A firm that rents teaching kits to schools needs a desktop robot arm with a camera. Pupils write vision programs that find a small cube, pick it up and set it down elsewhere. The arms go out for a few weeks, come back worn, and must be ready for the next school the same day. Pupils push them by hand, drive them into the desk and pull at the leads. No drive that stalls may bend the arm. The rooms are indoors, dry, at 10 to 35 °C.

The lessons run on a Raspberry Pi 4 Model B, which the arm must carry. The firm also has its own stock of protected 18650 cells and chargers.

The maker is a small sheet-metal shop. It can pay for one dedicated press tool and one small mould, and it stocks sheet only in 1.21, 1.52 and 1.9 mm. Assembly is by hand.

| Need | Target or limit |
|---|---|
| Volume | 3,000 a year |
| Powered motions | five, gripper included |
| Load | 30 mm cube, 20 g, at any reach |
| Picking from the desk | out to 160 mm from the turning axis, over 150° in front |
| Desk space of the base, leads plugged in | 160 × 260 mm |
| Mass with cells | 800 g at most |
| Supply | 7.4 V, 15 W at work, 1 hour a charge |
| Cells | 18.6 × 68 mm, 3.7 V, 2,200 mAh |
| Computer | 85 × 56 mm, M2.5 holes on 58 × 49 mm, 40-pin header; card and ports within reach |
| Stopping | one switch cuts every drive |
| Changing any drive | 15 minutes, hand tools |
| Factory cost | 150 euros, computer included |

The designer's answer:

**1. What loads the arm**

The cube weighs only 0.2 N, so the arm mostly carries itself. Two cases size it: the whole arm held level with a cube, and a drive stalled against the desk or a pupil's hand. The first sets the drives, the second the metal.

**2. How to spend five motions**

One turns the base, three pitch the shoulder, elbow and wrist about parallel axes, and one closes the gripper. A wrist roll in place of one pitch axis would line the fingers up with a skewed cube, but the hand could then no longer choose its angle to the desk at a given reach. I keep the three pitch axes, so a skewed cube must be nudged square; whether lessons allow that is a question for the firm.

The links are 58.5 mm from shoulder to elbow and 63 mm from elbow to wrist, with the grip point 85.5 mm beyond. The shoulder stands 94 mm above the desk and leans to level at most. With the upper arm level, the rest reaches down 79 mm to a cube's middle: 58.5 + √(148.5² − 79²) = 184 mm from the turning axis.

**3. Drives that the price allows**

Geared motors with separate encoders and drivers would hold position better, but five of them don't fit a 150 euro product that includes the computer. Hobby servos hold motor, gears, sensor and driver in one case and change as one piece.

| Axis | Level arm with cube | Continuous, taken as half of stall | Stall |
|---|---|---|---|
| Shoulder | 0.19 N m | 0.73 | 1.47 |
| Elbow | 0.104 N m | 0.108 | 0.216 |
| Wrist | 0.04 N m | 0.108 | 0.216 |

The elbow figure comes from the mass budget: forearm 42 g at 32 mm, hand 50 g at about 97 mm, camera 15 g at 98 mm and cube 20 g at 148.5 mm. A standard servo there would end the tight margin, but it weighs about 60 g against 11.5 g and costs more. Price decides: elbow, wrist and gripper take the same type of micro servo, which is also one spare to stock.

Base and shoulder use standard-size servos with metal gears and two ball bearings. The base servo's own bearings must take the tipping moment, 1.47 N m in a shoulder stall, as there is no separate turntable bearing; the supplier must confirm their rating.

**4. Folded sheet instead of moulded shells**

Moulded links would need a mould each, and there is money for one small mould. So the structure is aluminium 5052-H32, which folds at an inside radius of one thickness and takes threads directly. Steel would bend less but weigh almost three times as much on an elbow with no torque to spare.

- Most brackets are 1.52 mm, where an M2.5 thread still gets 3.4 pitches.
- The yoke is 1.9 mm. Only its right cheek is driven, so a shoulder stall twists the floor on that side. Beside the floor's slot two strips remain, some 20 mm apart, and carry 1.47 / 0.020 = 74 N, one up and one down.
- The camera bracket carries little and is 1.21 mm.

**5. Joints held on both sides**

A link hung on a servo shaft alone would put every sideways push into that shaft. Each pitch joint therefore has two cheeks. At the shoulder a double-shaft servo drives the right cheek; an idler disc turns on a plain post at the left and floats 0.5 mm each way to take up the yoke's width. At elbow and wrist the horn drives one cheek of a fork, and a nylon push rivet carries the other in a 3.7 mm hole. Prising out the rivet's pin frees that side.

Elbow and wrist take the same fork. The forearm is one channel with a servo in each end.

**6. A gripper from one servo**

The left finger sits on the servo horn. Teeth cut into both fingers turn the right one equally. Behind each heel is a flat that lies square on a 30 mm cube with the fingers 20° open. At continuous torque each pad presses with 0.108 / (2 × 0.040) = 1.35 N, so friction above 0.08 holds the cube. Silicone sleeves 0.6 mm thick should give far more.

The right finger runs on a 12.9 mm acetal hub round a steel pin. One screw holds the pin.

**7. Where the camera looks from**

A mast on the base would lose sight of the cube behind the hand and need aligning after each rental. On the wrist, the 120° camera looks along the fingers. The cost is a USB lead across four joints.

**8. A base that stays down**

The computer is 85 mm long and cannot lie in the 71.6 mm square pedestal, so it goes behind. Two boards and the battery box side by side would take 56 + 56 + 44 = 156 mm of the 160 allowed; I stack the boards instead. The computer stands 14.5 mm behind the pedestal. Its card projects 2.5 mm, which leaves 12 mm to draw it from an 11 mm socket.

Boards and cells also balance the arm. With the arm turned sideways, weight alone does not hold a shoulder stall: 0.68 × 9.81 × 0.047 = 0.31 N m against 1.47. Four suction cups must supply the rest. If the arm stalls while its elbow presses down, with 1.47 / 0.0585 = 25 N, the near pair must hold (1.47 + 25 × 0.047 − 0.31) / 0.094 = 25 N. Their grip on school desks is to be tested.

**9. Power, stop and leads**

Two cells in series give 7.4 V. The expansion board makes 6 V for the servos and 5.1 V for the computer. With every servo stalled the load is (5.75 A × 6 V + 7 W) / 7.4 V = 5.6 A before converter losses, so cells and holder need a 10 A rating and feed a 7 A fuse; the firm has yet to confirm it for its own cells. The slide switch behind the fuse cuts all drives, even while the computer runs from its own USB-C socket.

Leads run outside the arm, where they can be changed. One tie holds the wrist, gripper and camera leads on the forearm, and one on a board standoff holds all that come down the arm; a loop before it pays out as the joints turn.

**10. Making it**

- **Pedestal walls:** four alike make 12,000 a year, the one piece that earns the press tool. The die trims them and folds four tabs; relief slots beside the tabs keep the folds from tearing.
- **Plate, lid, yoke, holder, forks, forearm, frame and camera bracket:** laser-cut, folded where needed, then anodised. Slots in the yoke's cheeks stay two thicknesses clear of the bends.
- **Gripper frame:** folded over a mandrel. It has three mounting screws, as the fourth would land in a bend.
- **Fingers:** outline and teeth in one cut, so the teeth need no gear cutting.
- **Hub and pin:** turned.
- **Expansion board:** FR4, with terminal, switch, sockets and headers soldered on; converters, fuse and servo driver are not in the model yet.
- **Tip sleeves:** silicone, from the one small mould.
- **Bought:** servos with horns and discs, rivets, cups, camera, computer, battery holder and screws.

**11. Assembly and service**

1. Screw each wall to the plate before the next; add lower standoffs, cups and battery box.
2. Fit the lid, base servo, horn and yoke.
3. Join holder and elbow fork, add the shoulder servo and its discs, and lower this between the yoke's cheeks.
4. Screw both servos into the forearm, slide it into the elbow fork, then set the rivet and the horn screws.
5. Build the hand and fit it the same way.
6. Stack the boards, plug in and tie the leads, then fit card and cells.

Each servo is centred under power as its horn goes on. With 21 teeth and four holes the error is at most 360 / (21 × 4 × 2) = 2.1°, which the controller stores as a trim. The base servo takes longest to change, as upper arm and yoke come off first.

**12. Check against the brief**

| Target | Verdict |
|---|---|
| 3,000 a year | the processes suit it; one press tool, one small mould |
| Five motions | met |
| 20 g at any reach | to be tested: on estimated masses the elbow has 4% to spare, with nothing for acceleration; it needs a stronger servo or a lighter hand |
| 160 mm over 150° | met: 184 mm over 180° |
| 160 × 260 mm | met with the arm's own leads: 135 mm over the cups, about 226 mm with the camera lead's bend; a side lead to the computer has 39 mm for plug and bend, to be checked |
| 800 g | met: about 680 g |
| 7.4 V, 15 W, 1 hour | 2.2 Ah / 2.03 A = 1.08 h with new cells; to be tested, as low-voltage parking takes some of it; if short, the draw must fall, as the 6 V converter leaves no room to park much lower |
| Cells and computer | met for cells, computer and ports; drawing the card by finger nail in its 12 mm gap to be tested |
| One switch | met, but there are no brakes and the arm sags when it opens |
| Stall without bending | to be tested, yoke floor first, once bending in its 3.75 mm strips is worked out |
| Drive change in 15 minutes | to be tested, base servo first |
| Same-day return | overhaul to be timed |
| Pushes, pulled leads | gears to be tested driven backwards; shoulder and elbow leads need a tie near the servo |
| 10 to 35 °C | servo heat at 35 °C, arm level, to be tested |
| 150 euros | not costed, quotes needed before release; served by the shared micro servo, repeated walls and forks, and folded sheet |

Weak spots still open: the elbow margin, the sag without power (the firm must say if it wants brakes), no wrist roll, and a lead loop that a pupil can catch, which needs a guard.

design.py (build123d, millimetres) builds the pieces and their assembly, and ends with product, the parts list, where each made piece names the folder of its shop programs. Its other words: bodies: what moves as one, the first standing still; joins: how the copies of a body hold; joints: a tree, each at 0 in the pose drawn; couples: gears, screws, belts and cables; cables: drawn only; order: each copy with the way it comes from, and how far; show: about six seconds of the product at work; in_place: wound, tied or threaded where it sits; yearly: how many are made in a year; spec: the ratings, loads, sizes and flows of such a product; drives: what moves each axis; tools: tool points with their payload. Part 1 of 2:

FILE: design.py
"""Five-servo desktop robot arm with a wrist camera and a Raspberry Pi. The gripper looks toward -y; the robot's left is +x."""

import math

from build123d import *


# Sheet, aluminium 5052. Its threads are tapped straight into it, three pitches long or more.
SHEET, THIN_SHEET, PLATE_T, FINGER_T = 1.52, 1.21, 1.9, 1.9
YOKE_T = 1.9  # one gauge up, as its slotted floor carries the shoulder's stall torque
BEND_RATIO = 1  # inside radius over thickness, the least that 5052 takes
BEND, YOKE_BEND = (1 + BEND_RATIO) * SHEET, (1 + BEND_RATIO) * YOKE_T
CLEAR = {2: 2.4, 2.5: 2.9, 3: 3.4, 4: 4.5}
PAN_HEAD = {1.2: (2, 0.8), 1.6: (3.2, 1.3), 2: (4, 1.6), 2.5: (5, 2.1), 3: (5.6, 2.4)}  # ISO 7045: across, high
HORN_PCD, CENTRE_HOLE = 14, 8  # four screws round a centre hole, at every joint
HORN_HOLES = [(HORN_PCD / 2, 0), (0, HORN_PCD / 2), (-HORN_PCD / 2, 0), (0, -HORN_PCD / 2)]

SHOULDER_LEAN, ELBOW_FOLD, WRIST_FOLD, FINGER_OPEN = 45, 90, 75, 20
SERVO_SWING, FINGER_SWING = 180, 45
ELBOW_MIDDLE = 10  # its servo is centred with the elbow folded this far, so that the rest pose lies inside its travel

# Base plate and suction cups
CUP_D, CUP_H, CUP_NECK, CUP_STUD = 30, 4.5, 11, 6
PLATE_TOP = CUP_H + PLATE_T
FRONT_CUP, REAR_CUP, EAR_R = (47, -41), (52.5, 139), 5  # the rear nuts clear the battery cover at any angle
PLATE_WAIST, WAIST_FROM, WAIST_TO, WIDE_FROM = 46.5, -28, 34, 49
CUPS = [(side * x, y) for x, y in (FRONT_CUP, REAR_CUP) for side in (1, -1)]

# Pedestal
PEDESTAL, WALL_L, WALL_H = 71.6, 68, 40
WALL_EAR = (WALL_H - 0.4, 2)  # height and corner radius of its ends
NOTCH_W, NOTCH_FLOOR, NOTCH_H = 32, 23, 7.5
TAB_W, TAB_L, TAB_CORNER = 13, 9, 3  # length and corners
RELIEF_W, RELIEF_H = 1.3, 3.8
TAB_HOLE, TAB_HOLE_IN = 22.5, 5.4
TAB_END = NOTCH_W / 2 + TAB_W
TONGUE_W, TONGUE_L, TONGUE_R, TONGUE_HOLE = 1.7, 1.5, 0.6, 2.5  # two tongues stand each wall in the plate
TONGUE_X = TAB_END + RELIEF_W + TONGUE_W / 2
LID, LID_R = 71, 3
LID_TOP = PLATE_TOP + WALL_H + SHEET
WALL_AT = [Rot(0, 0, 90 * k) * Pos(0, -PEDESTAL / 2) for k in range(4)]
WALL_SCREWS = [tuple((wall * Pos(x, TAB_HOLE_IN)).position)[:2] for wall in WALL_AT for x in (TAB_HOLE, -TAB_HOLE)]

# Standard servo: 40 x 20 x 40.5, ear holes on 48 x 10, 25-tooth spline
SERVO_L, SERVO_W, SERVO_SHAFT_IN = 40, 20, 10
SERVO_BELOW, SERVO_ABOVE, SERVO_BOSS, SERVO_HUMP = 27.5, 11, 12.3, 13
SERVO_EARS, SERVO_EAR_T, SERVO_HOLES, SERVO_EAR_HOLE = 54, 2.5, (10, 48), 4.2
SPLINE, SPLINE_TOP = (25, 5.9, 5.4), 16.8  # teeth, tip and root diameter
BASE_SERVO_Y = 1
BASE_AXIS_Y = BASE_SERVO_Y - SERVO_L / 2 + SERVO_SHAFT_IN
SERVO_SCREWS = [(a * SERVO_HOLES[0] / 2, BASE_SERVO_Y + b * SERVO_HOLES[1] / 2) for a in (1, -1) for b in (1, -1)]
SERVO_PLAY, LEAD_NOTCH = 0.4, (4.6, 1.8)  # the notch lets the lead through as the servo goes in

# The servos' own horns: flange across and thick, hub across, whole height, height of the spigot that centres the bracket
BASE_HORN, MICRO_HORN, HORN_EDGE = (20, 2.5, 9, 4.5, 1), (19, 2, 7.5, 4, 0.5), 0.3
HORN_FLOOR, SPLINE_PLAY, SPIGOT_PLAY = 1.2, 0.04, 0.15
DISC_D, DISC_H, DISC_RIM, DISC_LEAD_IN = 20, 4.3, 3.2, 0.6
DISC_WALL, DISC_HUB, DISC_BOSS, DISC_PILOT = 1.4, 10, 4.4, 1.6

# Yoke
YOKE_W, YOKE_FOOT, YOKE_R, YOKE_AXIS = 54, 36, 12, 28.5
YOKE_WAIST, YOKE_WAIST_L = 23.5, 32
CHEEK_SLOT, CHEEK_SLOT_Z = (21, 4), 9.6  # two thicknesses clear of the bend
FLOOR_SLOT, FLOOR_SLOT_X = (16, 6), 16
YOKE_Z = LID_TOP + SPLINE_TOP + HORN_FLOOR
YOKE_INSIDE = YOKE_W / 2 - YOKE_T

# Upper arm: double-shaft servo, its holder and a fork
TWIN_H, TWIN_SEAMS = 38, (-7.5, 9)
TWIN_BOSS, TWIN_THREAD = 1.25, 6  # 40.5 over the bosses
TWIN_CORNERS, TWIN_RECESS, TWIN_SCREW_L = [(7.5, -7.5), (-7.5, -7.5)], (4, 2), 35  # the two case screws at the shaft's end
HOLDER_PLAY = 0.3  # the servo lies against the right cheek
HOLDER_W, HOLDER_TOP, HOLDER_L, HOLDER_R = TWIN_H + HOLDER_PLAY + 2 * SHEET, 36.5, 23.5, 4
IDLER_POST, IDLER_PLAY, IDLER_FLOAT, IDLER_RECESS = 4, 0.2, 0.5, (6.5, 0.9)  # the idler disc floats each way on its post and takes up the yoke's width
TWIN_SPLINE_TOP = YOKE_INSIDE - HORN_FLOOR - HOLDER_PLAY / 2
IDLER_TOP = YOKE_INSIDE - IDLER_RECESS[1] + IDLER_FLOAT + HOLDER_PLAY / 2
HOLDER_LEFT, HOLDER_RIGHT = [(-7.5, 28), (7.5, 28)], [(0, 28), (-7, 20.5), (7, 20.5)]
LINK_W = 20
FORK_W, FORK_AXIS = 39, 22
FORK_SLOT, FORK_SLOT_Z = (9, 3.8), 10.5
WEB_SLOT, WEB_SLOT_X = (12, 2.4), 11.7
FORK_INSIDE = FORK_W / 2 - SHEET
UPPER_ARM = HOLDER_TOP + FORK_AXIS
RIVET_D, RIVET_L, RIVET_HEAD, RIVET_FLANGE = 3.5, 6, (6.4, 1.6), 0.6  # push rivet for a 3.5 hole and 3.5 to 4.5 of grip
RIVET_PIN, RIVET_FLARE, RIVET_SLIT = 2, 0.3, 0.5
RIVET_BEARING, RIVET_END_PLAY = 3.7, 0.15  # the fork's hole, and its room under the head

# Micro servo: 22.3 x 11.8 x 26.3, ear holes 28 apart, 21-tooth spline
MICRO_L, MICRO_W, MICRO_H, MICRO_BOSS, MICRO_SHAFT_IN = 22.3, 11.8, 23.5, 26.3, 5.9
MICRO_EARS, MICRO_EAR_Z, MICRO_EAR_T, MICRO_PITCH = 32.3, 17.5, 1.8, 28
MICRO_SPLINE, MICRO_SPLINE_TOP, MICRO_LEAD_Z = (21, 4.8, 4.3), 29.5, 5.3
MICRO_MID = MICRO_L / 2 - MICRO_SHAFT_IN
MICRO_HOLES = [MICRO_MID - MICRO_PITCH / 2, MICRO_MID + MICRO_PITCH / 2]
MICRO_CORNERS = [(MICRO_MID + a * (MICRO_L / 2 - 1.3), b * (MICRO_W / 2 - 1.3)) for a in (1, -1) for b in (1, -1)]
MICRO_TALL = MICRO_SPLINE_TOP + HORN_FLOOR

# Forearm
FOREARM = 63
MICRO_X = MICRO_TALL - FORK_INSIDE
FOREARM_RIGHT, FOREARM_LEFT, FOREARM_BACK, FOREARM_FRONT = MICRO_X - MICRO_EAR_Z, 16.9, 9.2, -6.4
RIGHT_OVER, LEFT_OVER = 12.5, 8.5
SCALLOP_L, SCALLOP_H = 16, 3
TRUSS = [[(-4.2, 19.3), (4.6, 19.3), (-4.2, 10.5)], [(4.6, 15.9), (4.6, 7.5), (-3.8, 7.5)]]
WINDOW, WINDOW_Y = (7.5, 16), -0.5
BACK_SLOT, BACK_SLOT_OVER = (8.8, 4.5), 7  # for cable ties
TIE_W, TIE_T, TIE_HEAD = 2.5, 1, (3, 4, 4.4)
TIE_LOOP = [(-6.2, 3.2), (-3.2, 3.2), (2.05, 7.6), (2.05, 10.6), (-1.4, 12.3), (-4, 12.3), (-6.2, 8.5)]  # round the forearm's corner and three leads
ANCHOR_LOOP = [(-1.5, -8.2), (1.5, -8.2), (2.9, -5), (2.9, 0), (1.5, 2.5), (-1.5, 2.5), (-2.9, 0), (-2.9, -5)]  # round a standoff and the arm's five leads
BIGHT_W = 42  # the leads' loop behind the pedestal hangs out this far to the right

# Gripper
FRAME_W, FRAME_TOP, FRAME_L, FRAME_R = 39, 10.1, 26, 8
FRAME_BOTTOM, SHELF_LEFT, SHELF_RIGHT, SHELF_L, SHELF_STEP, SHELF_R = -15.6, 23, -12, 27, (5, 9), 5
VENT_W, VENT_AT, VENT_TOP, DRIVER_HOLE = 3.6, (9.7, 4.2), 4.5, 7
FRAME_SCREWS = [(x, y) for x, y in HORN_HOLES if y <= 0]  # the fourth would lie in the bend
PIVOT_X, PIVOT_Z = 11.2, 39.5
FINGER_UNDER = FRAME_BOTTOM - MICRO_EAR_Z - MICRO_EAR_T + MICRO_TALL
MODULE, TEETH, TOOTHED, PRESSURE_ANGLE, TIP_R, ROOT_R, BACKLASH = 2, 11, 6, 20, 12.8, 9.2, 0.35  # stub teeth
FINGER_HEEL, PAD_L = (-10.6, 42), 6  # the hollow behind the heel is filled to a flat, which lies square on a 30 mm cube
PAD_FROM = (FINGER_HEEL[0] + PAD_L * math.sin(math.radians(FINGER_OPEN)), FINGER_HEEL[1] - PAD_L * math.cos(math.radians(FINGER_OPEN)))
FINGER_INNER = [(-7.2, 10), (-4.5, 24), PAD_FROM]
FINGER_NOSE = [(-10.6, 50), (-8.6, 53.3), (-4.8, 52.6)]
FINGER_OUTER = [(8, 39), (11.6, 12), (12, 2)]
FINGER_BORE, FINGER_SCREW_HOLE = 6.5, 2.2
SLEEVE_WALL, SLEEVE_MOUTH, SLEEVE_SLANT, SLEEVE_GRIP = 0.6, (1, 35.8), 28, 0.4  # the sleeve is stretched on
HUB_D, PIVOT_HEAD = 7.5, (6, 3.4)
HUB_BORE, HUB_LEAD_IN, HUB_PRESS, HUB_PROUD, HUB_FLOAT = 4.5, 0.25, 0.06, 0.2, 0.15  # pressed into the follower and just through it
PIVOT_PLAY, PIVOT_SCREW_HOLE, PIVOT_THREAD, PIVOT_EDGE = 0.12, 2.6, 6, 0.3  # the press takes half of the play
HUB_L = FRAME_TOP - SHEET - FINGER_UNDER - FINGER_T - HUB_FLOAT / 2
PIVOT_L = HUB_L + FINGER_T + HUB_PROUD + HUB_FLOAT

# Camera
CAMERA_Y, CAMERA_PITCH, CAMERA_POST = 28.3, 24, (3.2, 8)
BRACKET_LOBE, BRACKET_BLEND, BRACKET_HOLE = 3.3, 7, 17
CAMERA_BOARD, LENS_BASE, LENS_SEAT = (30, 27, 1), (15, 4.5), 22.3
CAMERA_HOLES = [(a * CAMERA_PITCH / 2, CAMERA_Y + b * CAMERA_PITCH / 2) for a in (1, -1) for b in (1, -1)]

# Raspberry Pi 4B and HAT: 85 x 56 and 65 x 56, M2.5 holes on 58 x 49, header 2 x 20 at 2.54
PI_CORNER = (52.4, 50.3)  # far enough behind the pedestal for the card to leave its socket
PI_L, PI_W, PI_T, BOARD_R = 85, 56, 1.5, 3
CARD, CARD_AT, CARD_SOCKET = (15, 11, 0.8), (-2.5, 28, -0.3), (11, 12, 1.4)  # microSD
HAT_L, HAT_T, BOARD_HOLE = 65, 1.6, 2.7
PI_HOLES = [(3.5 + a * 58, 3.5 + b * 49) for a in (0, 1) for b in (0, 1)]
LOWER_POST, UPPER_POST, POST_AF = 10, 12, 5
PIN_PITCH, PIN, PIN_HOLE, GPIO_AT = 2.54, 0.64, 1, (32.5, 52.5)
USB_AT, LAN_AT, PORT_END = (9, 27), 45.75, 87.5
USB_TAILS, TAIL_D, TAIL_L = [(-x, y) for x in (7.5, 13) for y in (6, -6)] + [(-x, y) for x in (14.2, 16.6) for y in (3.5, 1, -1, -3.5)], 0.9, 3.2
RIBBON_AT, RIBBON_H = [(46.5, 11.5), (4, 28)], 4.5
USB_MOUTH, CONTACT_GRIP = (12.2, 4.7), 0.04  # USB-A
TERMINAL_AT, TERMINAL_PITCH, SWITCH_AT, SWITCH_PITCH = (12.6, 5.2), 5, (27.5, 4.6), 4.7
SOCKET_PITCH, POWER_HOLE = 2.5, 1.3
SENSOR_SOCKETS, SIDE_SOCKETS, BUS_SOCKETS = [(13.5, 13.8), (13.5, 21), (29, 13.8), (29, 21)], [(6, 20), (6, 34)], [(49, 9.3), (49, 14.8)]
SERVO_PORTS = [(58.5, 13 + k * PIN_PITCH) for k in range(6)]

# Battery box for two 18650 cells
BOX_AT, BOX_L, BOX_W, BOX_H, BOX_WALL = (-26.3, 93.2), 89, 44, 23, 1.2
CELL_D, CELL_L, CELL_PITCH, TRAY_FLOOR, TRAY_ROOM, TRAY_SCREW_Y, LEAD_Z = 18.6, 68, 19.6, 1.5, 73, 25, 3.5
TRAY_WALL, EYELET_D = 1.3, 2.5

ON_FLOOR = (Align.CENTER, Align.CENTER, Align.MIN)
HANGING = (Align.CENTER, Align.CENTER, Align.MAX)


def polar(r, angle):
    return r * math.cos(math.radians(angle)), r * math.sin(math.radians(angle))


def row(count, pitch):
    return [(k - (count - 1) / 2) * pitch for k in range(count)]


def mirrored(points):
    """A closed outline from its half on +x."""
    return points + [(-x, y) for x, y in reversed(points)]


def u_section(width, height, thickness=SHEET):
    """A folded U that stands on its web, outside sizes."""
    with BuildSketch() as section:
        with Locations((0, height)):
            RectangleRounded(width, 2 * height, (1 + BEND_RATIO) * thickness)
            RectangleRounded(width - 2 * thickness, 2 * height - 2 * thickness, BEND_RATIO * thickness, mode=Mode.SUBTRACT)
        Rectangle(width, height, align=(Align.CENTER, Align.MIN), mode=Mode.INTERSECT)
    return section.sketch


def horn_pattern(screw_hole, centre=CENTRE_HOLE):
    with BuildSketch() as pattern:
        Circle(centre / 2)
        with Locations(*HORN_HOLES):
            Circle(screw_hole / 2)
    return pattern.sketch


def spline_section(spline, play=0):
    teeth, tip, root = spline
    with BuildSketch() as section:
        Polygon(*[polar(((root if k % 2 else tip) + play) / 2, k * 180 / teeth) for k in range(2 * teeth)], align=None)
    return section.sketch


# ---------------------------------------------------------------- made: base


def make_base_plate():
    front, rear = FRONT_CUP[1] - EAR_R, REAR_CUP[1] + EAR_R
    ear, wide = FRONT_CUP[0] + EAR_R, REAR_CUP[0] + EAR_R
    with BuildPart() as plate:
        with BuildSketch() as outline:
            Polygon(*mirrored([(ear, front), (ear, FRONT_CUP[1] + EAR_R), (PLATE_WAIST, WAIST_FROM), (PLATE_WAIST, WAIST_TO), (wide, WIDE_FROM), (wide, rear)]), align=None)
            fillet(outline.vertices(), EAR_R)
        extrude(amount=PLATE_T)
        with Locations(*CUPS):
            Hole(CLEAR[4] / 2)
        with Locations(*WALL_SCREWS, *[(PI_CORNER[0] - y, PI_CORNER[1] + x) for x, y in PI_HOLES]):
            Hole(CLEAR[2.5] / 2)
        with Locations(*[(BOX_AT[0], BOX_AT[1] + y) for y in (TRAY_SCREW_Y, -TRAY_SCREW_Y)]):
            Hole(CLEAR[2.5] / 2)  # for the battery box
        with Locations(*[wall * Pos(x, SHEET / 2) for wall in WALL_AT for x in (TONGUE_X, -TONGUE_X)]):
            Hole(TONGUE_HOLE / 2)
    return plate.part


def make_pedestal_wall():
    """Outer face on y = 0, middle at z = 0, four tabs folded toward +y."""
    top = WALL_H / 2
    with BuildPart() as wall:
        with BuildSketch(Plane.XZ) as face:
            RectangleRounded(WALL_L, *WALL_EAR)
            with BuildSketch(mode=Mode.PRIVATE) as notch:
                Polygon(*mirrored([(NOTCH_FLOOR / 2, top - NOTCH_H), (NOTCH_W / 2, top - BEND), (TAB_END + RELIEF_W / 2, top - BEND), (TAB_END + RELIEF_W / 2, top + 1)]), align=None)
                fillet(notch.vertices().group_by(Axis.Y)[0], 3)
                with Locations(*[(side * (TAB_END + RELIEF_W / 2), top) for side in (1, -1)]):
                    SlotOverall(2 * RELIEF_H, RELIEF_W, rotation=90)
            add(notch.sketch, mode=Mode.SUBTRACT)
            add(notch.sketch, rotation=180, mode=Mode.SUBTRACT)
            with Locations((TONGUE_X, -top), (-TONGUE_X, -top)):
                RectangleRounded(TONGUE_W, 2 * TONGUE_L, TONGUE_R)
        extrude(amount=-SHEET)
        for start in (NOTCH_W / 2, -TAB_END):
            with BuildSketch(Plane((start, 0, 0), x_dir=(0, 0, -1), z_dir=(1, 0, 0))):
                add(u_section(WALL_H, TAB_L))
                Rectangle(WALL_H - 2 * BEND, 2 * TAB_L, mode=Mode.SUBTRACT)
            extrude(amount=TAB_W)
        chamfer(wall.edges().filter_by(Axis.Z).group_by(Axis.Y)[-1], TAB_CORNER)
        with Locations((TAB_HOLE, TAB_HOLE_IN), (-TAB_HOLE, TAB_HOLE_IN)):
            Hole(2.5 / 2)  # tapped M2.5
    return wall.part


def make_pedestal_lid():
    with BuildPart() as lid:
        with BuildSketch():
            RectangleRounded(LID, LID, LID_R)
            with Locations((0, BASE_SERVO_Y)):
                RectangleRounded(SERVO_W + SERVO_PLAY, SERVO_L + SERVO_PLAY, 0.8, mode=Mode.SUBTRACT)
                with Locations((0, -SERVO_L / 2)):
                    RectangleRounded(LEAD_NOTCH[0], 2 * LEAD_NOTCH[1], 0.8, mode=Mode.SUBTRACT)
        extrude(amount=SHEET)
        with Locations(*WALL_SCREWS):
            Hole(CLEAR[2.5] / 2)
        with Locations(*SERVO_SCREWS):
            Hole(3 / 2)  # tapped M3
    return lid.part


# ---------------------------------------------------------------- made: links


def make_yoke():
    reach = math.hypot(YOKE_FOOT / 2, YOKE_AXIS - YOKE_BEND)
    lean = math.degrees(math.acos(YOKE_R / reach) - math.atan2(YOKE_AXIS - YOKE_BEND, YOKE_FOOT / 2))
    x, rise = polar(YOKE_R, lean)
    with BuildPart() as yoke:
        extrude(Plane.XZ * u_section(YOKE_W, YOKE_AXIS + YOKE_R + 1, YOKE_T), amount=YOKE_FOOT / 2, both=True)
        with BuildSketch(Plane.YZ):
            Polygon(*mirrored([(YOKE_FOOT / 2, 0), (YOKE_FOOT / 2, YOKE_BEND), (x, YOKE_AXIS + rise)]), align=None)
            with Locations((0, YOKE_AXIS)):
                Circle(YOKE_R)
                add(horn_pattern(CLEAR[2]), mode=Mode.SUBTRACT)
            with Locations((0, CHEEK_SLOT_Z)):
                SlotOverall(*CHEEK_SLOT, mode=Mode.SUBTRACT)
        extrude(amount=YOKE_W, both=True, mode=Mode.INTERSECT)
        with BuildSketch() as floor:
            Polygon(*mirrored([(YOKE_WAIST_L / 2, YOKE_WAIST / 2), (YOKE_W / 2 - YOKE_BEND, YOKE_FOOT / 2)]), align=None)
            fillet(floor.vertices().group_by(Axis.Y)[0], 3)
            mirror(about=Plane.XZ)
            add(horn_pattern(CLEAR[2.5]))
            with Locations((FLOOR_SLOT_X, 0), (-FLOOR_SLOT_X, 0)):
                SlotOverall(*FLOOR_SLOT, rotation=90)
        extrude(amount=YOKE_T, mode=Mode.SUBTRACT)
    return yoke.part


def make_servo_holder():
    """Origin on the shoulder axis; the web lies over the servo's far end."""
    with BuildPart() as holder:
        extrude(Plane((0, 0, HOLDER_TOP), x_dir=(1, 0, 0), z_dir=(0, 1, 0)) * u_section(HOLDER_W, HOLDER_L), amount=LINK_W / 2, both=True)
        fillet(holder.edges().filter_by(Axis.X).group_by(Axis.Z)[0], HOLDER_R)
        with BuildSketch(Plane.YZ):
            with Locations(*HOLDER_LEFT, *HOLDER_RIGHT):
                Circle(2.2 / 2)
        extrude(amount=HOLDER_W, both=True, mode=Mode.SUBTRACT)
        with BuildSketch(Plane.XY.offset(HOLDER_TOP)):
            add(horn_pattern(2))  # tapped M2
            with Locations((WEB_SLOT_X, 0), (-WEB_SLOT_X, 0)):
                SlotOverall(*WEB_SLOT, rotation=90)
        extrude(amount=-SHEET, mode=Mode.SUBTRACT)
    return holder.part


def make_fork():
    """Stands on its web: the horn's cheek on -x, the rivet's on +x. Elbow and wrist take the same."""
    with BuildPart() as fork:
        extrude(Plane.XZ * u_section(FORK_W, FORK_AXIS + LINK_W), amount=LINK_W / 2, both=True)
        with BuildSketch(Plane.YZ):
            Rectangle(LINK_W, FORK_AXIS, align=(Align.CENTER, Align.MIN))
            with Locations((0, FORK_AXIS)):
                Circle(LINK_W / 2)
        extrude(amount=FORK_W, both=True, mode=Mode.INTERSECT)
        with BuildSketch(Plane.YZ):
            with Locations((0, FORK_AXIS)):
                add(horn_pattern(CLEAR[2]))
        extrude(amount=-FORK_W, mode=Mode.SUBTRACT)
        with BuildSketch(Plane.YZ):
            with Locations((0, FORK_AXIS)):
                Circle(RIVET_BEARING / 2)
            with Locations((0, FORK_SLOT_Z)):
                SlotOverall(*FORK_SLOT, rotation=90)
        extrude(amount=FORK_W, mode=Mode.SUBTRACT)
        with BuildSketch():
            add(horn_pattern(CLEAR[2]))
            with Locations((WEB_SLOT_X, 0), (-WEB_SLOT_X, 0)):
                SlotOverall(*WEB_SLOT, rotation=90)
        extrude(amount=SHEET, mode=Mode.SUBTRACT)
    return fork.part


def make_forearm():
    """A channel along z, open to the front, origin on the elbow axis; both ends are alike."""
    middle, half = (FOREARM_LEFT + FOREARM_RIGHT) / 2, FOREARM / 2
    left_wall, right_wall = Plane.YZ.offset(FOREARM_LEFT), Plane.YZ.offset(FOREARM_RIGHT)
    with BuildPart() as arm:
        section = Plane((middle, FOREARM_BACK, half), x_dir=(-1, 0, 0), z_dir=(0, 0, 1)) * u_section(FOREARM_LEFT - FOREARM_RIGHT, FOREARM_BACK - FOREARM_FRONT)
        extrude(section, amount=-half - RIGHT_OVER)
        with BuildSketch(left_wall):
            with Locations((0, -LEFT_OVER)):
                Rectangle(2 * LINK_W, RIGHT_OVER, align=(Align.CENTER, Align.MAX))
        extrude(amount=-BEND, mode=Mode.SUBTRACT)
        front = arm.edges().filter_by(Axis.X).group_by(Axis.Y)[0].sort_by(Axis.Z)
        fillet(front[1], 4)
        fillet(arm.edges().filter_by(Axis.X).group_by(Axis.Y)[0].sort_by(Axis.Z)[0], 2)
        with BuildSketch(left_wall) as windows:
            for corners in TRUSS:
                Polygon(*corners, align=None)
            fillet(windows.vertices(), 0.4)
            Polygon((FOREARM_FRONT, half - SCALLOP_L / 2), (FOREARM_FRONT + SCALLOP_H, half - SCALLOP_L / 2 + SCALLOP_H), (FOREARM_FRONT + SCALLOP_H, half), (FOREARM_FRONT, half), align=None)
            Circle(RIVET_D / 2)
        extrude(amount=-SHEET, mode=Mode.SUBTRACT)
        with BuildSketch(right_wall):
            with Locations((0, MICRO_MID)):
                Rectangle(2 * LINK_W, MICRO_L + SERVO_PLAY)
        extrude(amount=BEND, mode=Mode.SUBTRACT)
        with BuildSketch(right_wall):
            with Locations(*[(0, z) for z in MICRO_HOLES]):
                Circle(2 / 2)  # tapped M2
            with Locations((WINDOW_Y, half)):
                RectangleRounded(*WINDOW, 1)
        extrude(amount=SHEET, mode=Mode.SUBTRACT)
        with BuildSketch(Plane.XZ.offset(-FOREARM_BACK)):
            with Locations((middle, -BACK_SLOT_OVER), (middle, half)):
                SlotOverall(*BACK_SLOT)
        extrude(amount=SHEET, mode=Mode.SUBTRACT)
        mirror(about=Plane.XY.offset(half))
    return arm.part


# ---------------------------------------------------------------- made: hand


def make_gripper_frame():
    """A C on the wrist fork, origin on the wrist axis: the top flange carries the follower's pivot, the shelf the servo."""
    side, near, far = FRAME_W / 2, FORK_AXIS + SHELF_STEP[0], FORK_AXIS + SHELF_STEP[1]
    top, shelf = Plane.XZ.offset(-FRAME_TOP), Plane.XZ.offset(-FRAME_BOTTOM)
    with BuildPart() as frame:
        extrude(Plane.YZ * Pos((FRAME_TOP + FRAME_BOTTOM) / 2, FORK_AXIS) * u_section(FRAME_TOP - FRAME_BOTTOM, SHELF_STEP[0]), amount=side, both=True)
        with BuildSketch(top) as flange:
            Polygon(*mirrored([(side, near), (side, FORK_AXIS + FRAME_L)]), align=None)
            fillet(flange.vertices().group_by(Axis.Y)[-1], FRAME_R)
            with Locations((PIVOT_X, PIVOT_Z)):
                Circle(DRIVER_HOLE / 2, mode=Mode.SUBTRACT)
            with Locations((-PIVOT_X, PIVOT_Z)):
                Circle(PIVOT_SCREW_HOLE / 2, mode=Mode.SUBTRACT)
        extrude(amount=SHEET)
        with BuildSketch(shelf) as flange:
            Polygon((side, near), (SHELF_LEFT, far), (SHELF_LEFT, FORK_AXIS + SHELF_L), (SHELF_RIGHT, FORK_AXIS + SHELF_L), (SHELF_RIGHT, far), (-side, near), align=None)
            fillet(flange.vertices().group_by(Axis.Y)[-1], SHELF_R)
            fillet(flange.vertices().group_by(Axis.Y)[1], 2)
            with Locations((PIVOT_X - MICRO_MID, PIVOT_Z)):
                RectangleRounded(MICRO_L + SERVO_PLAY, MICRO_W + SERVO_PLAY, 0.5, mode=Mode.SUBTRACT)
            with Locations(*[(PIVOT_X - x, PIVOT_Z) for x in MICRO_HOLES]):
                Circle(2 / 2, mode=Mode.SUBTRACT)  # tapped M2
        extrude(amount=-SHEET)
        with BuildSketch(Plane.XY.offset(FORK_AXIS)):
            Circle(CENTRE_HOLE / 2)
            with Locations(*FRAME_SCREWS):
                Circle(2 / 2)  # tapped M2
        extrude(amount=SHEET, mode=Mode.SUBTRACT)
        with BuildSketch(Plane.XY.offset(FORK_AXIS)):
            for x in (VENT_AT[0], -VENT_AT[0]):
                SlotCenterPoint((x, FRAME_TOP), (x, VENT_AT[1]), VENT_W)
        extrude(amount=VENT_TOP, mode=Mode.SUBTRACT)
    return frame.part


def make_camera_bracket():
    side = CAMERA_PITCH / 2
    with BuildPart() as bracket:
        with BuildSketch() as outline:
            Polygon(*mirrored([(side, -LINK_W / 2), (side, CAMERA_Y + side)]), align=None)
            fillet(outline.vertices().group_by(Axis.Y)[0], 4)
            with Locations(*CAMERA_HOLES):
                Circle(BRACKET_LOBE)
            fillet([v for v in outline.vertices() if v.Y > 0 and (abs(abs(v.X) - side) < 0.01 or abs(v.X) < side)], BRACKET_BLEND)
            with Locations((0, CAMERA_Y)):
                Circle(BRACKET_HOLE / 2, mode=Mode.SUBTRACT)
            with Locations(*CAMERA_HOLES):
                Circle(CLEAR[2] / 2, mode=Mode.SUBTRACT)
            add(horn_pattern(CLEAR[2]), mode=Mode.SUBTRACT)
        extrude(amount=THIN_SHEET)
    return bracket.part


def half_tooth(r):
    """Half the angle of a finger's involute tooth at the radius r."""
    base = MODULE * TEETH / 2 * math.cos(math.radians(PRESSURE_ANGLE))
    involute = lambda at: math.tan(math.acos(base / max(at, base))) - math.acos(base / max(at, base))
    return math.degrees(math.pi / 2 / TEETH - BACKLASH / 4 / PIVOT_X + involute(PIVOT_X) - involute(r))


def finger_blade():
    """The finger shut, without its teeth: pivot at the origin, gripping face toward -x."""
    with BuildSketch() as blade:
        with BuildLine():
            Polyline(*FINGER_OUTER[1:], (FINGER_INNER[0][0], FINGER_OUTER[2][1]), FINGER_INNER[0])
            ThreePointArc(*FINGER_INNER)
            Polyline(PAD_FROM, FINGER_HEEL, FINGER_NOSE[0])
            ThreePointArc(*FINGER_NOSE)
            ThreePointArc(FINGER_NOSE[2], *FINGER_OUTER[:2])
        make_face()
        near = lambda point: blade.vertices().sort_by_distance(point)[0]
        fillet([near(PAD_FROM), near(FINGER_HEEL), near(FINGER_OUTER[2])], 1.5)
        fillet([near(FINGER_INNER[0]), near(FINGER_OUTER[1])], 8)
    return blade.sketch


def finger_outline(first_tooth):
    base = MODULE * TEETH / 2 * math.cos(math.radians(PRESSURE_ANGLE))
    with BuildSketch() as tooth:
        with BuildLine():
            for side in (1, -1):
                flank = [polar(r, side * half_tooth(r)) for r in (base, PIVOT_X + 0.2, TIP_R)]
                Polyline((0, 0), flank[0])
                ThreePointArc(*flank)
            ThreePointArc(polar(TIP_R, half_tooth(TIP_R)), (TIP_R, 0), polar(TIP_R, -half_tooth(TIP_R)))
        make_face()
    with BuildSketch() as outline:
        add(finger_blade())
        Circle(ROOT_R)
        for k in range(TOOTHED):
            add(tooth.sketch, rotation=first_tooth + k * 360 / TEETH)
        fillet([v for v in outline.vertices() if abs(math.hypot(v.X, v.Y) - ROOT_R) < 0.01], 0.5)
    return outline.sketch


def make_driven_finger():
    with BuildPart() as finger:
        extrude(finger_outline(180), amount=FINGER_T, dir=(0, 0, 1))
        extrude(horn_pattern(FINGER_SCREW_HOLE), amount=FINGER_T, mode=Mode.SUBTRACT)
    return finger.part


def make_follower_finger():
    with BuildPart() as finger:
        extrude(finger_outline(180 - 180 / TEETH), amount=FINGER_T, dir=(0, 0, 1))
        Hole(FINGER_BORE / 2)
    return finger.part


def make_finger_hub():
    """The follower's long bearing; its shoulder lies on z = 0 and its spigot below."""
    with BuildPart() as hub:
        Cylinder(HUB_D / 2, HUB_L, align=ON_FLOOR)
        Cylinder((FINGER_BORE + HUB_PRESS) / 2, FINGER_T + HUB_PROUD, align=HANGING)
        rims = hub.edges().filter_by(GeomType.CIRCLE).group_by(Axis.Z)
        chamfer(rims[0] + rims[-1], PIVOT_EDGE)
        with Locations(Plane.YX.offset(FINGER_T + HUB_PROUD)):
            CounterSinkHole(HUB_BORE / 2, HUB_BORE / 2 + HUB_LEAD_IN, counter_sink_angle=90)
    return hub.part


def make_pivot_pin():
    """Its head lies below z = 0; one screw draws its tapped end against the frame."""
    flats, high = PIVOT_HEAD
    with BuildPart() as pin:
        with BuildSketch():
            RegularPolygon(flats / 2, 6, major_radius=False)
        extrude(amount=-high)
        Cylinder((HUB_BORE - PIVOT_PLAY) / 2, PIVOT_L, align=ON_FLOOR)
        chamfer(pin.edges().group_by(Axis.Z)[-1], PIVOT_EDGE)
        with Locations((0, 0, PIVOT_L)):
            Hole(2.5 / 2, PIVOT_THREAD)  # tapped M2.5
    return pin.part


def sleeve_mouth():
    """In the sleeve's own frame the mouth lies on y = 0 and the finger's middle plane on z = 0."""
    return Pos(*SLEEVE_MOUTH, FINGER_T / 2) * Rot(0, 0, SLEEVE_SLANT)


def blade_in_sleeve(over):
    with BuildSketch() as blade:
        add(Pos(0, 0, FINGER_T / 2) * sleeve_mouth().inverse() * finger_blade())
        offset(amount=over)
    return blade.sketch


def make_tip_sleeve():
    with BuildPart() as sleeve:
        with BuildSketch():
            add(blade_in_sleeve(SLEEVE_WALL))
            Rectangle(60, 60, align=(Align.CENTER, Align.MIN), mode=Mode.INTERSECT)
        extrude(amount=FINGER_T / 2 + SLEEVE_WALL, both=True)
        fillet([e for e in sleeve.edges() if abs(e.center().Z) > FINGER_T / 2 and e.center().Y > 0.01], SLEEVE_WALL - 0.1)
        extrude(blade_in_sleeve(-SLEEVE_GRIP / 2), amount=(FINGER_T - SLEEVE_GRIP) / 2, both=True, mode=Mode.SUBTRACT)
    return sleeve.part


# ---------------------------------------------------------------- made: expansion board


def gpio_pins():
    return [(GPIO_AT[0] + x, GPIO_AT[1] + y) for x in row(20, PIN_PITCH) for y in row(2, PIN_PITCH)]


def pin_holes():
    """The plated holes of the board's terminal, switch, sockets and headers: x, y, diameter."""
    along = lambda at, count, pitch, d: [(at[0] + x, at[1], d) for x in row(count, pitch)]
    holes = [(x, y, PIN_HOLE) for x, y in gpio_pins()] + along(TERMINAL_AT, 2, TERMINAL_PITCH, POWER_HOLE) + along(SWITCH_AT, 3, SWITCH_PITCH, POWER_HOLE)
    holes += [h for at in SENSOR_SOCKETS for h in along(at, 4, SOCKET_PITCH, PIN_HOLE)] + [h for at in BUS_SOCKETS for h in along(at, 3, SOCKET_PITCH, PIN_HOLE)]
    holes += [(x, y + d, PIN_HOLE) for x, y in SIDE_SOCKETS for d in row(4, SOCKET_PITCH)]
    return holes + [h for at in SERVO_PORTS for h in along(at, 3, PIN_PITCH, PIN_HOLE)]


def make_expansion_board():
    with BuildPart() as board:
        with BuildSketch():
            RectangleRounded(HAT_L, PI_W, BOARD_R, align=Align.MIN)
            with Locations(*PI_HOLES):
                Circle(BOARD_HOLE / 2, mode=Mode.SUBTRACT)
            for d in (PIN_HOLE, POWER_HOLE):
                with Locations(*[(x, y) for x, y, size in pin_holes() if size == d]):
                    Circle(d / 2, mode=Mode.SUBTRACT)
        extrude(amount=HAT_T)
    return board.part


# ---------------------------------------------------------------- bought: servos


def seam(length, width):
    """The line where two shells of a servo's case meet."""
    with BuildSketch() as line:
        Rectangle(length + 2, width + 2)
        RectangleRounded(length - 0.3, width - 0.3, 0.9, mode=Mode.SUBTRACT)
    return line.sketch


def make_base_servo():
    """Origin on the shaft, under the ears; the case runs toward +y."""
    front, rear, mid = -SERVO_SHAFT_IN, SERVO_L - SERVO_SHAFT_IN, SERVO_L / 2 - SERVO_SHAFT_IN
    with BuildPart() as case:
        with BuildSketch(Plane.XY.offset(-SERVO_BELOW)):
            with Locations((0, mid)):
                RectangleRounded(SERVO_W, SERVO_L, 1)
        extrude(amount=SERVO_BELOW + SERVO_ABOVE)
        with BuildSketch(Plane.YZ):
            Polygon((front, 8), (front + 1, SERVO_ABOVE), (front, SERVO_ABOVE), align=None)
            Polygon((rear, 7.5), (rear, SERVO_ABOVE), (rear - 5, SERVO_ABOVE), (rear - 2.5, 8), align=None)
        extrude(amount=SERVO_W, both=True, mode=Mode.SUBTRACT)
        chamfer(case.edges().filter_by(Axis.Y).group_by(Axis.Z)[-1], 0.8)
        with BuildSketch() as ears:
            with Locations((0, mid)):
                Rectangle(SERVO_W - 1, SERVO_EARS)
                chamfer(ears.vertices(), 2)
                with GridLocations(*SERVO_HOLES, 2, 2):
                    Circle(SERVO_EAR_HOLE / 2, mode=Mode.SUBTRACT)
        extrude(amount=SERVO_EAR_T)
        with BuildSketch(Plane.YZ):
            for end, reach in ((front, mid - SERVO_EARS / 2 + 1), (rear, mid + SERVO_EARS / 2 - 1)):
                Polygon((end, SERVO_EAR_T), (reach, SERVO_EAR_T), (end, SERVO_EAR_T + 1.8), align=None)
        extrude(amount=0.7, both=True)  # ribs of the ears
        with BuildSketch(Plane.XY.offset(SERVO_ABOVE)):
            Circle(8.5)
        extrude(amount=0.6)
        with BuildSketch(Plane.XY.offset(SERVO_ABOVE)):
            Circle(6.5)
        extrude(amount=SERVO_BOSS - SERVO_ABOVE)
        with BuildSketch(Plane.XY.offset(SERVO_ABOVE)):
            SlotCenterPoint((0, 12.5), (0, 14.5), 9)
        extrude(amount=SERVO_HUMP - SERVO_ABOVE)  # over the gears' pin
        extrude(Pos(0, mid, -21) * seam(SERVO_W, SERVO_L), amount=0.2, mode=Mode.SUBTRACT)
        with Locations((0, 0, SERVO_BOSS)):
            Cylinder(3.05, 14, align=HANGING, mode=Mode.SUBTRACT)
        with Locations((0, front, -23)):
            Box(5, 2, 3, mode=Mode.SUBTRACT)  # outlet of the lead
    return case.part


def make_base_servo_output():
    with BuildPart() as shaft:
        with Locations((0, 0, SERVO_BOSS)):
            Cylinder(3, 13.95, align=HANGING)
        extrude(Plane.XY.offset(SERVO_BOSS) * spline_section(SPLINE), amount=SPLINE_TOP - SERVO_BOSS)
        with Locations((0, 0, SPLINE_TOP)):
            Hole(3 / 2, 6)
    return shaft.part


def make_shoulder_servo():
    """Double-shaft servo without ears; origin on its axis, which lies along x: the output on the right, the idler's post on the left."""
    mid, right = SERVO_L / 2 - SERVO_SHAFT_IN, Plane.YZ.offset(-TWIN_H / 2)
    with BuildPart() as case:
        with BuildSketch(Plane.YZ):
            with Locations((0, mid)):
                RectangleRounded(SERVO_W, SERVO_L, 1)
        extrude(amount=TWIN_H / 2, both=True)
        chamfer(case.faces().filter_by(Axis.X).edges(), 0.6)
        with BuildSketch(Plane.YZ):
            Circle(6)
        extrude(amount=TWIN_H / 2 + TWIN_BOSS, both=True)
        for x in TWIN_SEAMS:
            extrude(Plane.YZ.offset(x) * Pos(0, mid) * seam(SERVO_W, SERVO_L), amount=0.2, mode=Mode.SUBTRACT)
        with BuildSketch(Plane.XY.offset(-SERVO_SHAFT_IN)):
            with Locations((12, 0)):
                Rectangle(5, 7.5)
        extrude(amount=-5, taper=7)  # grommet
        with Locations((12, 0, -SERVO_SHAFT_IN - 5)):
            Box(2.4, 4.4, 1, mode=Mode.SUBTRACT)
        for side, holes in ((1, HOLDER_LEFT), (-1, HOLDER_RIGHT)):
            with BuildSketch(Plane.YZ.offset(side * TWIN_H / 2)):
                with Locations(*holes):
                    Circle(2 / 2)
            extrude(amount=-side * TWIN_THREAD, mode=Mode.SUBTRACT)
        with BuildSketch(right):
            with Locations(*TWIN_CORNERS):
                Circle(1.6 / 2)
        extrude(amount=TWIN_H, mode=Mode.SUBTRACT)
        with BuildSketch(right):
            with Locations(*[(y + math.copysign(1, y), z - 1) for y, z in TWIN_CORNERS]):
                RectangleRounded(TWIN_RECESS[0] + 2, TWIN_RECESS[0] + 2, TWIN_RECESS[0] / 2)
        extrude(amount=TWIN_RECESS[1], mode=Mode.SUBTRACT)
        with BuildSketch(right.offset(-TWIN_BOSS)):
            Circle(3.05)
        extrude(amount=14, mode=Mode.SUBTRACT)
        with BuildSketch(Plane.YZ):
            Circle(IDLER_POST / 2)
        extrude(amount=IDLER_TOP)
        chamfer(case.edges().group_by(Axis.X)[-1], 0.2)
        with Locations(Plane.YZ.offset(IDLER_TOP)):
            Hole(2.5 / 2, TWIN_THREAD)
    return case.part


def make_shoulder_servo_output():
    """Along z, from the middle of the servo."""
    boss = TWIN_H / 2 + TWIN_BOSS
    with BuildPart() as shaft:
        with Locations((0, 0, boss)):
            Cylinder(3, 13.95, align=HANGING)
        extrude(Plane.XY.offset(boss) * spline_section(SPLINE), amount=TWIN_SPLINE_TOP - boss)
        with Locations((0, 0, TWIN_SPLINE_TOP)):
            Hole(2.5 / 2, TWIN_THREAD)
    return shaft.part


def make_micro_servo():
    """Origin under the shaft on the case's bottom; the case runs toward +x."""
    with BuildPart() as case:
        with BuildSketch():
            with Locations((MICRO_MID, 0)):
                RectangleRounded(MICRO_L, MICRO_W, 0.6)
        extrude(amount=MICRO_H)
        with BuildSketch(Plane.XY.offset(MICRO_EAR_Z)) as ears:
            with Locations((MICRO_MID, 0)):
                Rectangle(MICRO_EARS, MICRO_W)
            chamfer(ears.vertices(), 2.5)
            with Locations(*[(x, 0) for x in MICRO_HOLES]):
                Circle(2.2 / 2, mode=Mode.SUBTRACT)
            with Locations((MICRO_MID, 0)):
                with GridLocations(MICRO_EARS, 1, 2, 1):
                    Rectangle(MICRO_EARS - MICRO_PITCH, 1.1, mode=Mode.SUBTRACT)
        extrude(amount=MICRO_EAR_T)
        with BuildSketch(Plane.XY.offset(MICRO_H)):
            Circle(MICRO_W / 2 - 0.2)
            SlotCenterPoint((3, 0), (6, 0), 5.5)
        extrude(amount=MICRO_BOSS - MICRO_H)
        with Locations((-MICRO_SHAFT_IN, 0, MICRO_LEAD_Z)):
            Box(2, 3.6, 1.6, mode=Mode.SUBTRACT)  # outlet of the lead
        with Locations(*[(x + math.copysign(0.3, x - MICRO_MID), y + math.copysign(0.3, y)) for x, y in MICRO_CORNERS]):
            Box(2.8, 2.8, 1, align=ON_FLOOR, mode=Mode.SUBTRACT)
        with Locations(*MICRO_CORNERS):
            Cylinder(1.2 / 2, 20, align=ON_FLOOR, mode=Mode.SUBTRACT)
        with Locations((0, 0, MICRO_BOSS)):
            Cylinder(2.5, 10, align=HANGING, mode=Mode.SUBTRACT)
    return case.part


def make_micro_servo_output():
    with BuildPart() as shaft:
        with Locations((0, 0, MICRO_BOSS)):
            Cylinder(2.45, 9.95, align=HANGING)
        extrude(Plane.XY.offset(MICRO_BOSS) * spline_section(MICRO_SPLINE), amount=MICRO_SPLINE_TOP - MICRO_BOSS)
        with Locations((0, 0, MICRO_SPLINE_TOP)):
            Hole(2 / 2, 5)
    return shaft.part


def make_horn(sizes, spline, centre_screw, rim_screw):
    """Its face on z = 0, its hub below; the spigot enters the bracket's centre hole."""
    across, thick, hub, height, spigot = sizes
    with BuildPart() as disc:
        Cylinder(across / 2, thick, align=HANGING)
        Cylinder(hub / 2, height, align=HANGING)
        Cylinder((CENTRE_HOLE - SPIGOT_PLAY) / 2, spigot, align=ON_FLOOR)
        rims = disc.edges().filter_by(GeomType.CIRCLE)
        chamfer(rims.group_by(Axis.Z)[0] + rims.group_by(Axis.Z)[-1] + rims.group_by(SortBy.RADIUS)[-1], HORN_EDGE)
        Cylinder(PAN_HEAD[centre_screw][0] / 2 + 0.2, spigot, align=ON_FLOOR, mode=Mode.SUBTRACT)
        add(spline_socket(spline, height), mode=Mode.SUBTRACT)
        extrude(horn_pattern(rim_screw, centre_screw + 0.2), amount=-height, mode=Mode.SUBTRACT)  # the four outer holes are tapped
    return disc.part


def spline_socket(spline, height):
    """The room for a servo's shaft in a horn or disc, with its lead-in."""
    with BuildPart() as socket:
        extrude(Plane.XY.offset(-HORN_FLOOR) * spline_section(spline, SPLINE_PLAY), amount=HORN_FLOOR - height)
        with Locations((0, 0, -height)):
            Cone(spline[2] / 2 + 0.5, spline[2] / 2 - 0.2, 0.7, align=ON_FLOOR)
    return socket.part


def disc_blank():
    """Its face on z = 0, cored out from behind between hub, bosses and rim; the chamfer leads it between the yoke's cheeks."""
    with BuildPart() as disc:
        Cylinder(DISC_D / 2, DISC_RIM, align=HANGING)
        chamfer(disc.edges().group_by(Axis.Z)[-1], DISC_LEAD_IN)
        with Locations((0, 0, -DISC_WALL)):
            Cylinder(DISC_D / 2 - DISC_WALL, DISC_RIM, align=HANGING, mode=Mode.SUBTRACT)
        Cylinder(DISC_HUB / 2, DISC_H, align=HANGING)
        with Locations(*HORN_HOLES):
            Cylinder(DISC_BOSS / 2, DISC_H, align=HANGING)
            Hole(DISC_PILOT / 2)
    return disc.part


def make_shoulder_disc():
    with BuildPart() as disc:
        add(disc_blank())
        add(spline_socket(SPLINE, DISC_H), mode=Mode.SUBTRACT)
        Hole(CLEAR[2.5] / 2)
    return disc.part


def make_idler_disc():
    """It turns on the servo's post; the post's screw stands clear in the recess and only keeps it on."""
    with BuildPart() as disc:
        add(disc_blank())
        CounterBoreHole((IDLER_POST + IDLER_PLAY) / 2, IDLER_RECESS[0] / 2, IDLER_RECESS[1])
        chamfer(disc.edges().filter_by(GeomType.CIRCLE).group_by(Axis.Z)[0].sort_by_distance((0, 0, -DISC_H))[0], HORN_EDGE)
    return disc.part

# ---------------------------------------------------------------- bought: fasteners


def make_screw(d, length, head=None, point=0):
    """Cross-recessed pan head screw."""
    across, high = head or PAN_HEAD[d]
    tip = [(0.2, -length), (d / 2, point - length)] if point else [(0.38 * d, -length), (d / 2, 0.12 * d - length)]
    with BuildPart() as screw:
        with BuildSketch(Plane.XZ):
            with BuildLine():
                Polyline((0.3 * across, high), (0, high), (0, -length), *tip, (d / 2, 0), (across / 2, 0), (across / 2, 0.45 * high))
                RadiusArc((across / 2, 0.45 * high), (0.3 * across, high), -0.8 * high)
            make_face()
        revolve(axis=Axis.Z)
        for plane in (Plane.XZ, Plane.YZ):
            with BuildSketch(plane):
                Polygon(*mirrored([(0.1 * across, 0.4 * high), (0.27 * across, high)]), align=None)
            extrude(amount=0.06 * across, both=True, mode=Mode.SUBTRACT)
    return screw.part


def hexagon(flats, high):
    corner = flats / math.sqrt(3)
    with BuildPart() as nut:
        with BuildSketch():
            RegularPolygon(corner, 6)
        extrude(amount=high)
        with BuildSketch(Plane.XZ):
            Polygon((0, 0), (flats / 2, 0), (corner + 0.05, flats / 15), (corner + 0.05, high - flats / 15), (flats / 2, high), (0, high), align=None)
        revolve(axis=Axis.Z, mode=Mode.INTERSECT)
    return nut.part


def make_dome_nut():
    """DIN 1587 M4"""
    with BuildPart() as nut:
        add(hexagon(7, 3.2))
        Cylinder(3.3, 8, align=ON_FLOOR)
        fillet(nut.edges().group_by(Axis.Z)[-1], 3.2)
        Cylinder(2, 4.8, align=ON_FLOOR, mode=Mode.SUBTRACT)
    return nut.part


def make_tray_nut():
    """ISO 4032 M2.5"""
    with BuildPart() as nut:
        add(hexagon(5, 2))
        Hole(2.5 / 2)
    return nut.part


def make_pivot_rivet():
    """Drawn as set: it goes in straight, and its pin then spreads its four legs behind the forearm's wall. To free it, the pin is prised out."""
    shank, grip = RIVET_D / 2, FORK_W / 2 + RIVET_END_PLAY - FOREARM_LEFT + SHEET
    with BuildPart() as rivet:
        with BuildSketch(Plane.XZ):
            Polygon((0, RIVET_FLANGE), (0, -RIVET_L), (shank - 0.2, -RIVET_L), (shank + RIVET_FLARE, 0.7 - RIVET_L), (shank, -grip), (shank, 0), (RIVET_HEAD[0] / 2, 0), (RIVET_HEAD[0] / 2, RIVET_FLANGE), align=None)
        revolve(axis=Axis.Z)
        Hole((RIVET_PIN - CONTACT_GRIP) / 2)
        with Locations(*[Location((0, 0, -RIVET_L), turn) for turn in (0, 90)]):
            Box(RIVET_HEAD[0], RIVET_SLIT, RIVET_L - grip + SHEET, align=ON_FLOOR, mode=Mode.SUBTRACT)
    return rivet.part


def make_rivet_pin():
    across, high = RIVET_HEAD
    with BuildPart() as pin:
        with BuildSketch(Plane.XZ):
            with BuildLine():
                Polyline((0, high), (0, 0.3 - RIVET_L), (RIVET_PIN / 2, 0.3 - RIVET_L), (RIVET_PIN / 2, RIVET_FLANGE), (across / 2 - 0.4, RIVET_FLANGE), (across / 2, RIVET_FLANGE + 0.25))
                RadiusArc((across / 2, RIVET_FLANGE + 0.25), (0, high), -7.2)
            make_face()
        revolve(axis=Axis.Z)
    return pin.part


def make_tube(outside, bore, length):
    with BuildPart() as tube:
        Cylinder(outside / 2, length, align=ON_FLOOR)
        chamfer(tube.edges().filter_by(GeomType.CIRCLE), 0.15)
        Hole(bore / 2)
    return tube.part


def make_standoff(length, stud=0):
    with BuildPart() as post:
        with BuildSketch():
            RegularPolygon(POST_AF / 2, 6, major_radius=False, rotation=90)
        extrude(amount=length)
        with Locations((0, 0, length)):
            Hole(2.5 / 2, 6 if stud else length)
        if stud:
            Cylinder(2.5 / 2, stud, align=HANGING)
    return post.part


def make_suction_cup():
    with BuildPart() as cup:
        with BuildSketch(Plane.XZ):
            with BuildLine():
                Polyline((CUP_NECK / 2, CUP_H - 0.8), (CUP_NECK / 2, CUP_H), (2, CUP_H), (2, CUP_H - 1), (3.5, CUP_H - 1), (3.5, CUP_H - 2), (0, CUP_H - 2), (0, 1.6))
                RadiusArc((0, 1.6), (CUP_D / 2 - 1.5, 0), 60)
                Polyline((CUP_D / 2 - 1.5, 0), (CUP_D / 2, 0), (CUP_D / 2, 0.9))
                RadiusArc((CUP_D / 2, 0.9), (CUP_NECK / 2, CUP_H - 0.8), -45)
            make_face()
        revolve(axis=Axis.Z)
    return cup.part


def make_cup_stud():
    with BuildPart() as stud:
        with Locations((0, 0, CUP_H - 2)):
            Cylinder(3.5, 1, align=ON_FLOOR)
            Cylinder(2, CUP_STUD + 2, align=ON_FLOOR)
        chamfer(stud.edges().group_by(Axis.Z)[-1], 0.4)
    return stud.part


def make_cable_tie(loop):
    """As drawn tight, with its tail cut off."""
    with BuildPart() as tie:
        with BuildSketch():
            Polygon(*loop, align=None)
            offset(amount=TIE_T)
            Polygon(*loop, align=None, mode=Mode.SUBTRACT)
        extrude(amount=TIE_W / 2, both=True)
        with Locations(loop[0]):
            Box(*TIE_HEAD, align=(Align.MAX, Align.MIN, Align.CENTER))
        with BuildSketch():
            Polygon(*loop, align=None)
        extrude(amount=TIE_HEAD[2], both=True, mode=Mode.SUBTRACT)
    return tie.part


# ---------------------------------------------------------------- bought: camera


def make_camera():
    """Board, lens holder and rear socket; origin on the optical axis, behind the board."""
    width, height, thick = CAMERA_BOARD
    with BuildPart() as camera:
        with BuildSketch():
            Rectangle(width, height)
            with GridLocations(CAMERA_PITCH, CAMERA_PITCH, 2, 2):
                Circle(2.2 / 2, mode=Mode.SUBTRACT)
        extrude(amount=thick)
        with BuildSketch(Plane.XY.offset(thick)):
            Rectangle(LENS_BASE[0], LENS_BASE[0])
            SlotOverall(23, 4)
            with Locations((9.5, 0), (-9.5, 0)):
                Circle(0.8, mode=Mode.SUBTRACT)
        extrude(amount=LENS_BASE[1])
        with BuildSketch(Plane.XY.offset(thick + LENS_BASE[1])):
            Circle(7.3)
            with PolarLocations(7.3, 20):
                Rectangle(1, 0.9, mode=Mode.SUBTRACT)
        extrude(amount=8.5)
        with BuildSketch(Plane.XZ) as barrel:
            Polygon((0, 14), (7, 14), (7, 19), (8.6, 19), (8.6, 20.4), (7.6, 20.7), (7.6, LENS_SEAT + 1), (6.5, LENS_SEAT + 1), (6.5, LENS_SEAT), (0, LENS_SEAT), align=None)
            fillet(barrel.vertices().sort_by_distance((7.6, LENS_SEAT + 1))[0], 0.7)
        revolve(axis=Axis.Z)
        Box(9, 5, 4, align=HANGING)  # socket of the USB lead
    return camera.part


def make_lens():
    with BuildPart() as lens:
        with BuildSketch(Plane.XZ):
            with BuildLine():
                Polyline((0, LENS_SEAT + 2), (0, LENS_SEAT), (6.5, LENS_SEAT), (6.5, LENS_SEAT + 0.8))
                RadiusArc((6.5, LENS_SEAT + 0.8), (0, LENS_SEAT + 2), -18.3)
            make_face()
        revolve(axis=Axis.Z)
    return lens.part


# ---------------------------------------------------------------- bought: Raspberry Pi 4B


def make_pi_board():
    with BuildPart() as board:
        with BuildSketch():
            RectangleRounded(PI_L, PI_W, BOARD_R, align=Align.MIN)
            with Locations(*PI_HOLES):
                Circle(BOARD_HOLE / 2, mode=Mode.SUBTRACT)
            with Locations(*[(PORT_END + x, middle + y) for middle in USB_AT for x, y in USB_TAILS]):
                Circle(TAIL_D / 2 + 0.1, mode=Mode.SUBTRACT)
        extrude(amount=PI_T)
    return board.part


def make_usb_socket():
    """Two USB-A mouths, 12 x 4.5, toward +x."""
    with BuildPart() as socket:
        Box(17.5, 13.5, 15.5, align=(Align.MAX, Align.CENTER, Align.MIN))
        fillet(socket.edges().filter_by(Axis.X).group_by(Axis.Z)[-1], 0.6)
        with Locations((0, 0, 3.8), (0, 0, 12)):
            Box(18, *USB_MOUTH, mode=Mode.SUBTRACT)
        with Locations(*[(-5, y, z) for y in (6.75, -6.75) for z in (4.5, 12.5)]):
            Box(1.5, 0.6, 1.7, mode=Mode.SUBTRACT)
        with Locations((0, 6.9, 8), (0, -6.9, 8)):
            Box(0.8, 1.2, 3)
        with BuildSketch(Plane.XY.offset(15.5)):
            with Locations((-5, 3), (-5, -3)):
                Rectangle(7, 2.6)
                with Locations((-0.4, 0)):
                    Rectangle(7, 1.6, mode=Mode.SUBTRACT)
        extrude(amount=-0.4, mode=Mode.SUBTRACT)  # spring fingers of the shell
        with Locations((0, 0, 15.6)):
            Box(0.8, 10, 0.8)
        with Locations(*USB_TAILS):
            Cylinder(TAIL_D / 2, TAIL_L, align=HANGING)
    return socket.part


def make_lan_socket():
    with BuildPart() as socket:
        Box(21.3, 16, 13.5, align=(Align.MAX, Align.CENTER, Align.MIN))
        with Locations((0, 0, 7.5)):
            Box(28, 11.8, 7, mode=Mode.SUBTRACT)
        with Locations((0, 0, 3)):
            Box(28, 5, 3, mode=Mode.SUBTRACT)
    return socket.part


def make_edge_socket(width, corner, bevel=0):
    """USB-C or micro HDMI shell, mouth toward -y."""
    mouth = Plane.XZ.offset(1.2)
    with BuildSketch() as shell:
        Rectangle(width, 3.2, align=(Align.CENTER, Align.MIN))
        if bevel:
            chamfer(shell.vertices().group_by(Axis.Y)[0], bevel)
        fillet(shell.vertices(), corner)
    with BuildPart() as socket:
        extrude(mouth * shell.sketch, amount=-7.4)
        with BuildSketch(mouth):
            add(shell.sketch)
            offset(amount=-0.35)
            with Locations((0, 1.7)):
                Rectangle(width - 2.4, 0.7, mode=Mode.SUBTRACT)
        extrude(amount=-5.5, mode=Mode.SUBTRACT)
    return socket.part


def make_audio_jack():
    with BuildPart() as jack:
        Box(7, 12.5, 6, align=(Align.CENTER, Align.MIN, Align.MIN))
        with Locations(Plane.XZ * Pos(0, 3.05)):
            Cylinder(2.9, 2.5, align=ON_FLOOR)
            Cylinder(1.8, 20, mode=Mode.SUBTRACT)
    return jack.part


def make_ribbon_socket():
    with BuildPart() as socket:
        Box(3, 21, RIBBON_H, align=ON_FLOOR)
        with Locations((0, 0, RIBBON_H)):
            Box(0.6, 16.5, 4, mode=Mode.SUBTRACT)
            with GridLocations(3, 19, 2, 2):
                Box(0.8, 1, 7, mode=Mode.SUBTRACT)
    return socket.part


def make_ribbon_latch():
    with BuildPart() as latch:
        Box(4, 22.4, 1, align=ON_FLOOR)
        with Locations((1.7, 0, 0)):
            Box(4, 16.5, 2, mode=Mode.SUBTRACT)
    return latch.part


def make_card():
    """Origin at its outer end."""
    length, width, thick = CARD
    with BuildPart() as card:
        with BuildSketch() as outline:
            Polygon((0, -width / 2), (length, -width / 2), (length, width / 2 - 1.3), (9.7, width / 2 - 1.3), (8.4, width / 2), (0, width / 2), align=None)
            fillet(outline.vertices().group_by(Axis.X)[0], 0.8)
        extrude(amount=thick)
        with Locations((1.2, 0, thick)):
            Box(1, width - 2, 0.2, align=ON_FLOOR)  # for a finger nail
    return card.part


def make_card_socket():
    """In the card's frame; its sprung contacts hold the card."""
    length, width, height = CARD_SOCKET
    with BuildPart() as socket:
        with Locations((CARD[0] - length, 0, 0)):
            with Locations((0, 0, CARD_AT[2])):
                Box(length + 0.4, width, height, align=(Align.MIN, Align.CENTER, Align.MIN))
            with Locations((0, 0, CARD[2] / 2)):
                Box(length, CARD[1] - CONTACT_GRIP, CARD[2] - CONTACT_GRIP, align=(Align.MIN, Align.CENTER, Align.CENTER), mode=Mode.SUBTRACT)
    return socket.part


def make_block(length, width, height):
    with BuildPart() as block:
        Box(length, width, height, align=ON_FLOOR)
        chamfer(block.edges().group_by(Axis.Z)[-1], 0.2)
    return block.part


def make_pin_header(count, rows, tail=0):
    with BuildPart() as header:
        Box(count * PIN_PITCH, rows * PIN_PITCH - 0.04, 2.5, align=ON_FLOOR)
        with Locations((0, 0, -tail)):
            with GridLocations(PIN_PITCH, PIN_PITCH, count, rows):
                Box(PIN, PIN, 8.5 + tail, align=ON_FLOOR)
    return header.part


# ---------------------------------------------------------------- bought: parts of the expansion board


def make_gpio_socket():
    """Hangs under the board; its tails come up through it."""
    with BuildPart() as socket:
        Box(20 * PIN_PITCH, 2 * PIN_PITCH, UPPER_POST - 2.5, align=HANGING)
        with GridLocations(PIN_PITCH, PIN_PITCH, 20, 2):
            Box(PIN, PIN, HAT_T + 1.5, align=ON_FLOOR)
            with Locations((0, 0, -3)):
                Box(PIN, PIN, UPPER_POST, align=HANGING, mode=Mode.SUBTRACT)
    return socket.part
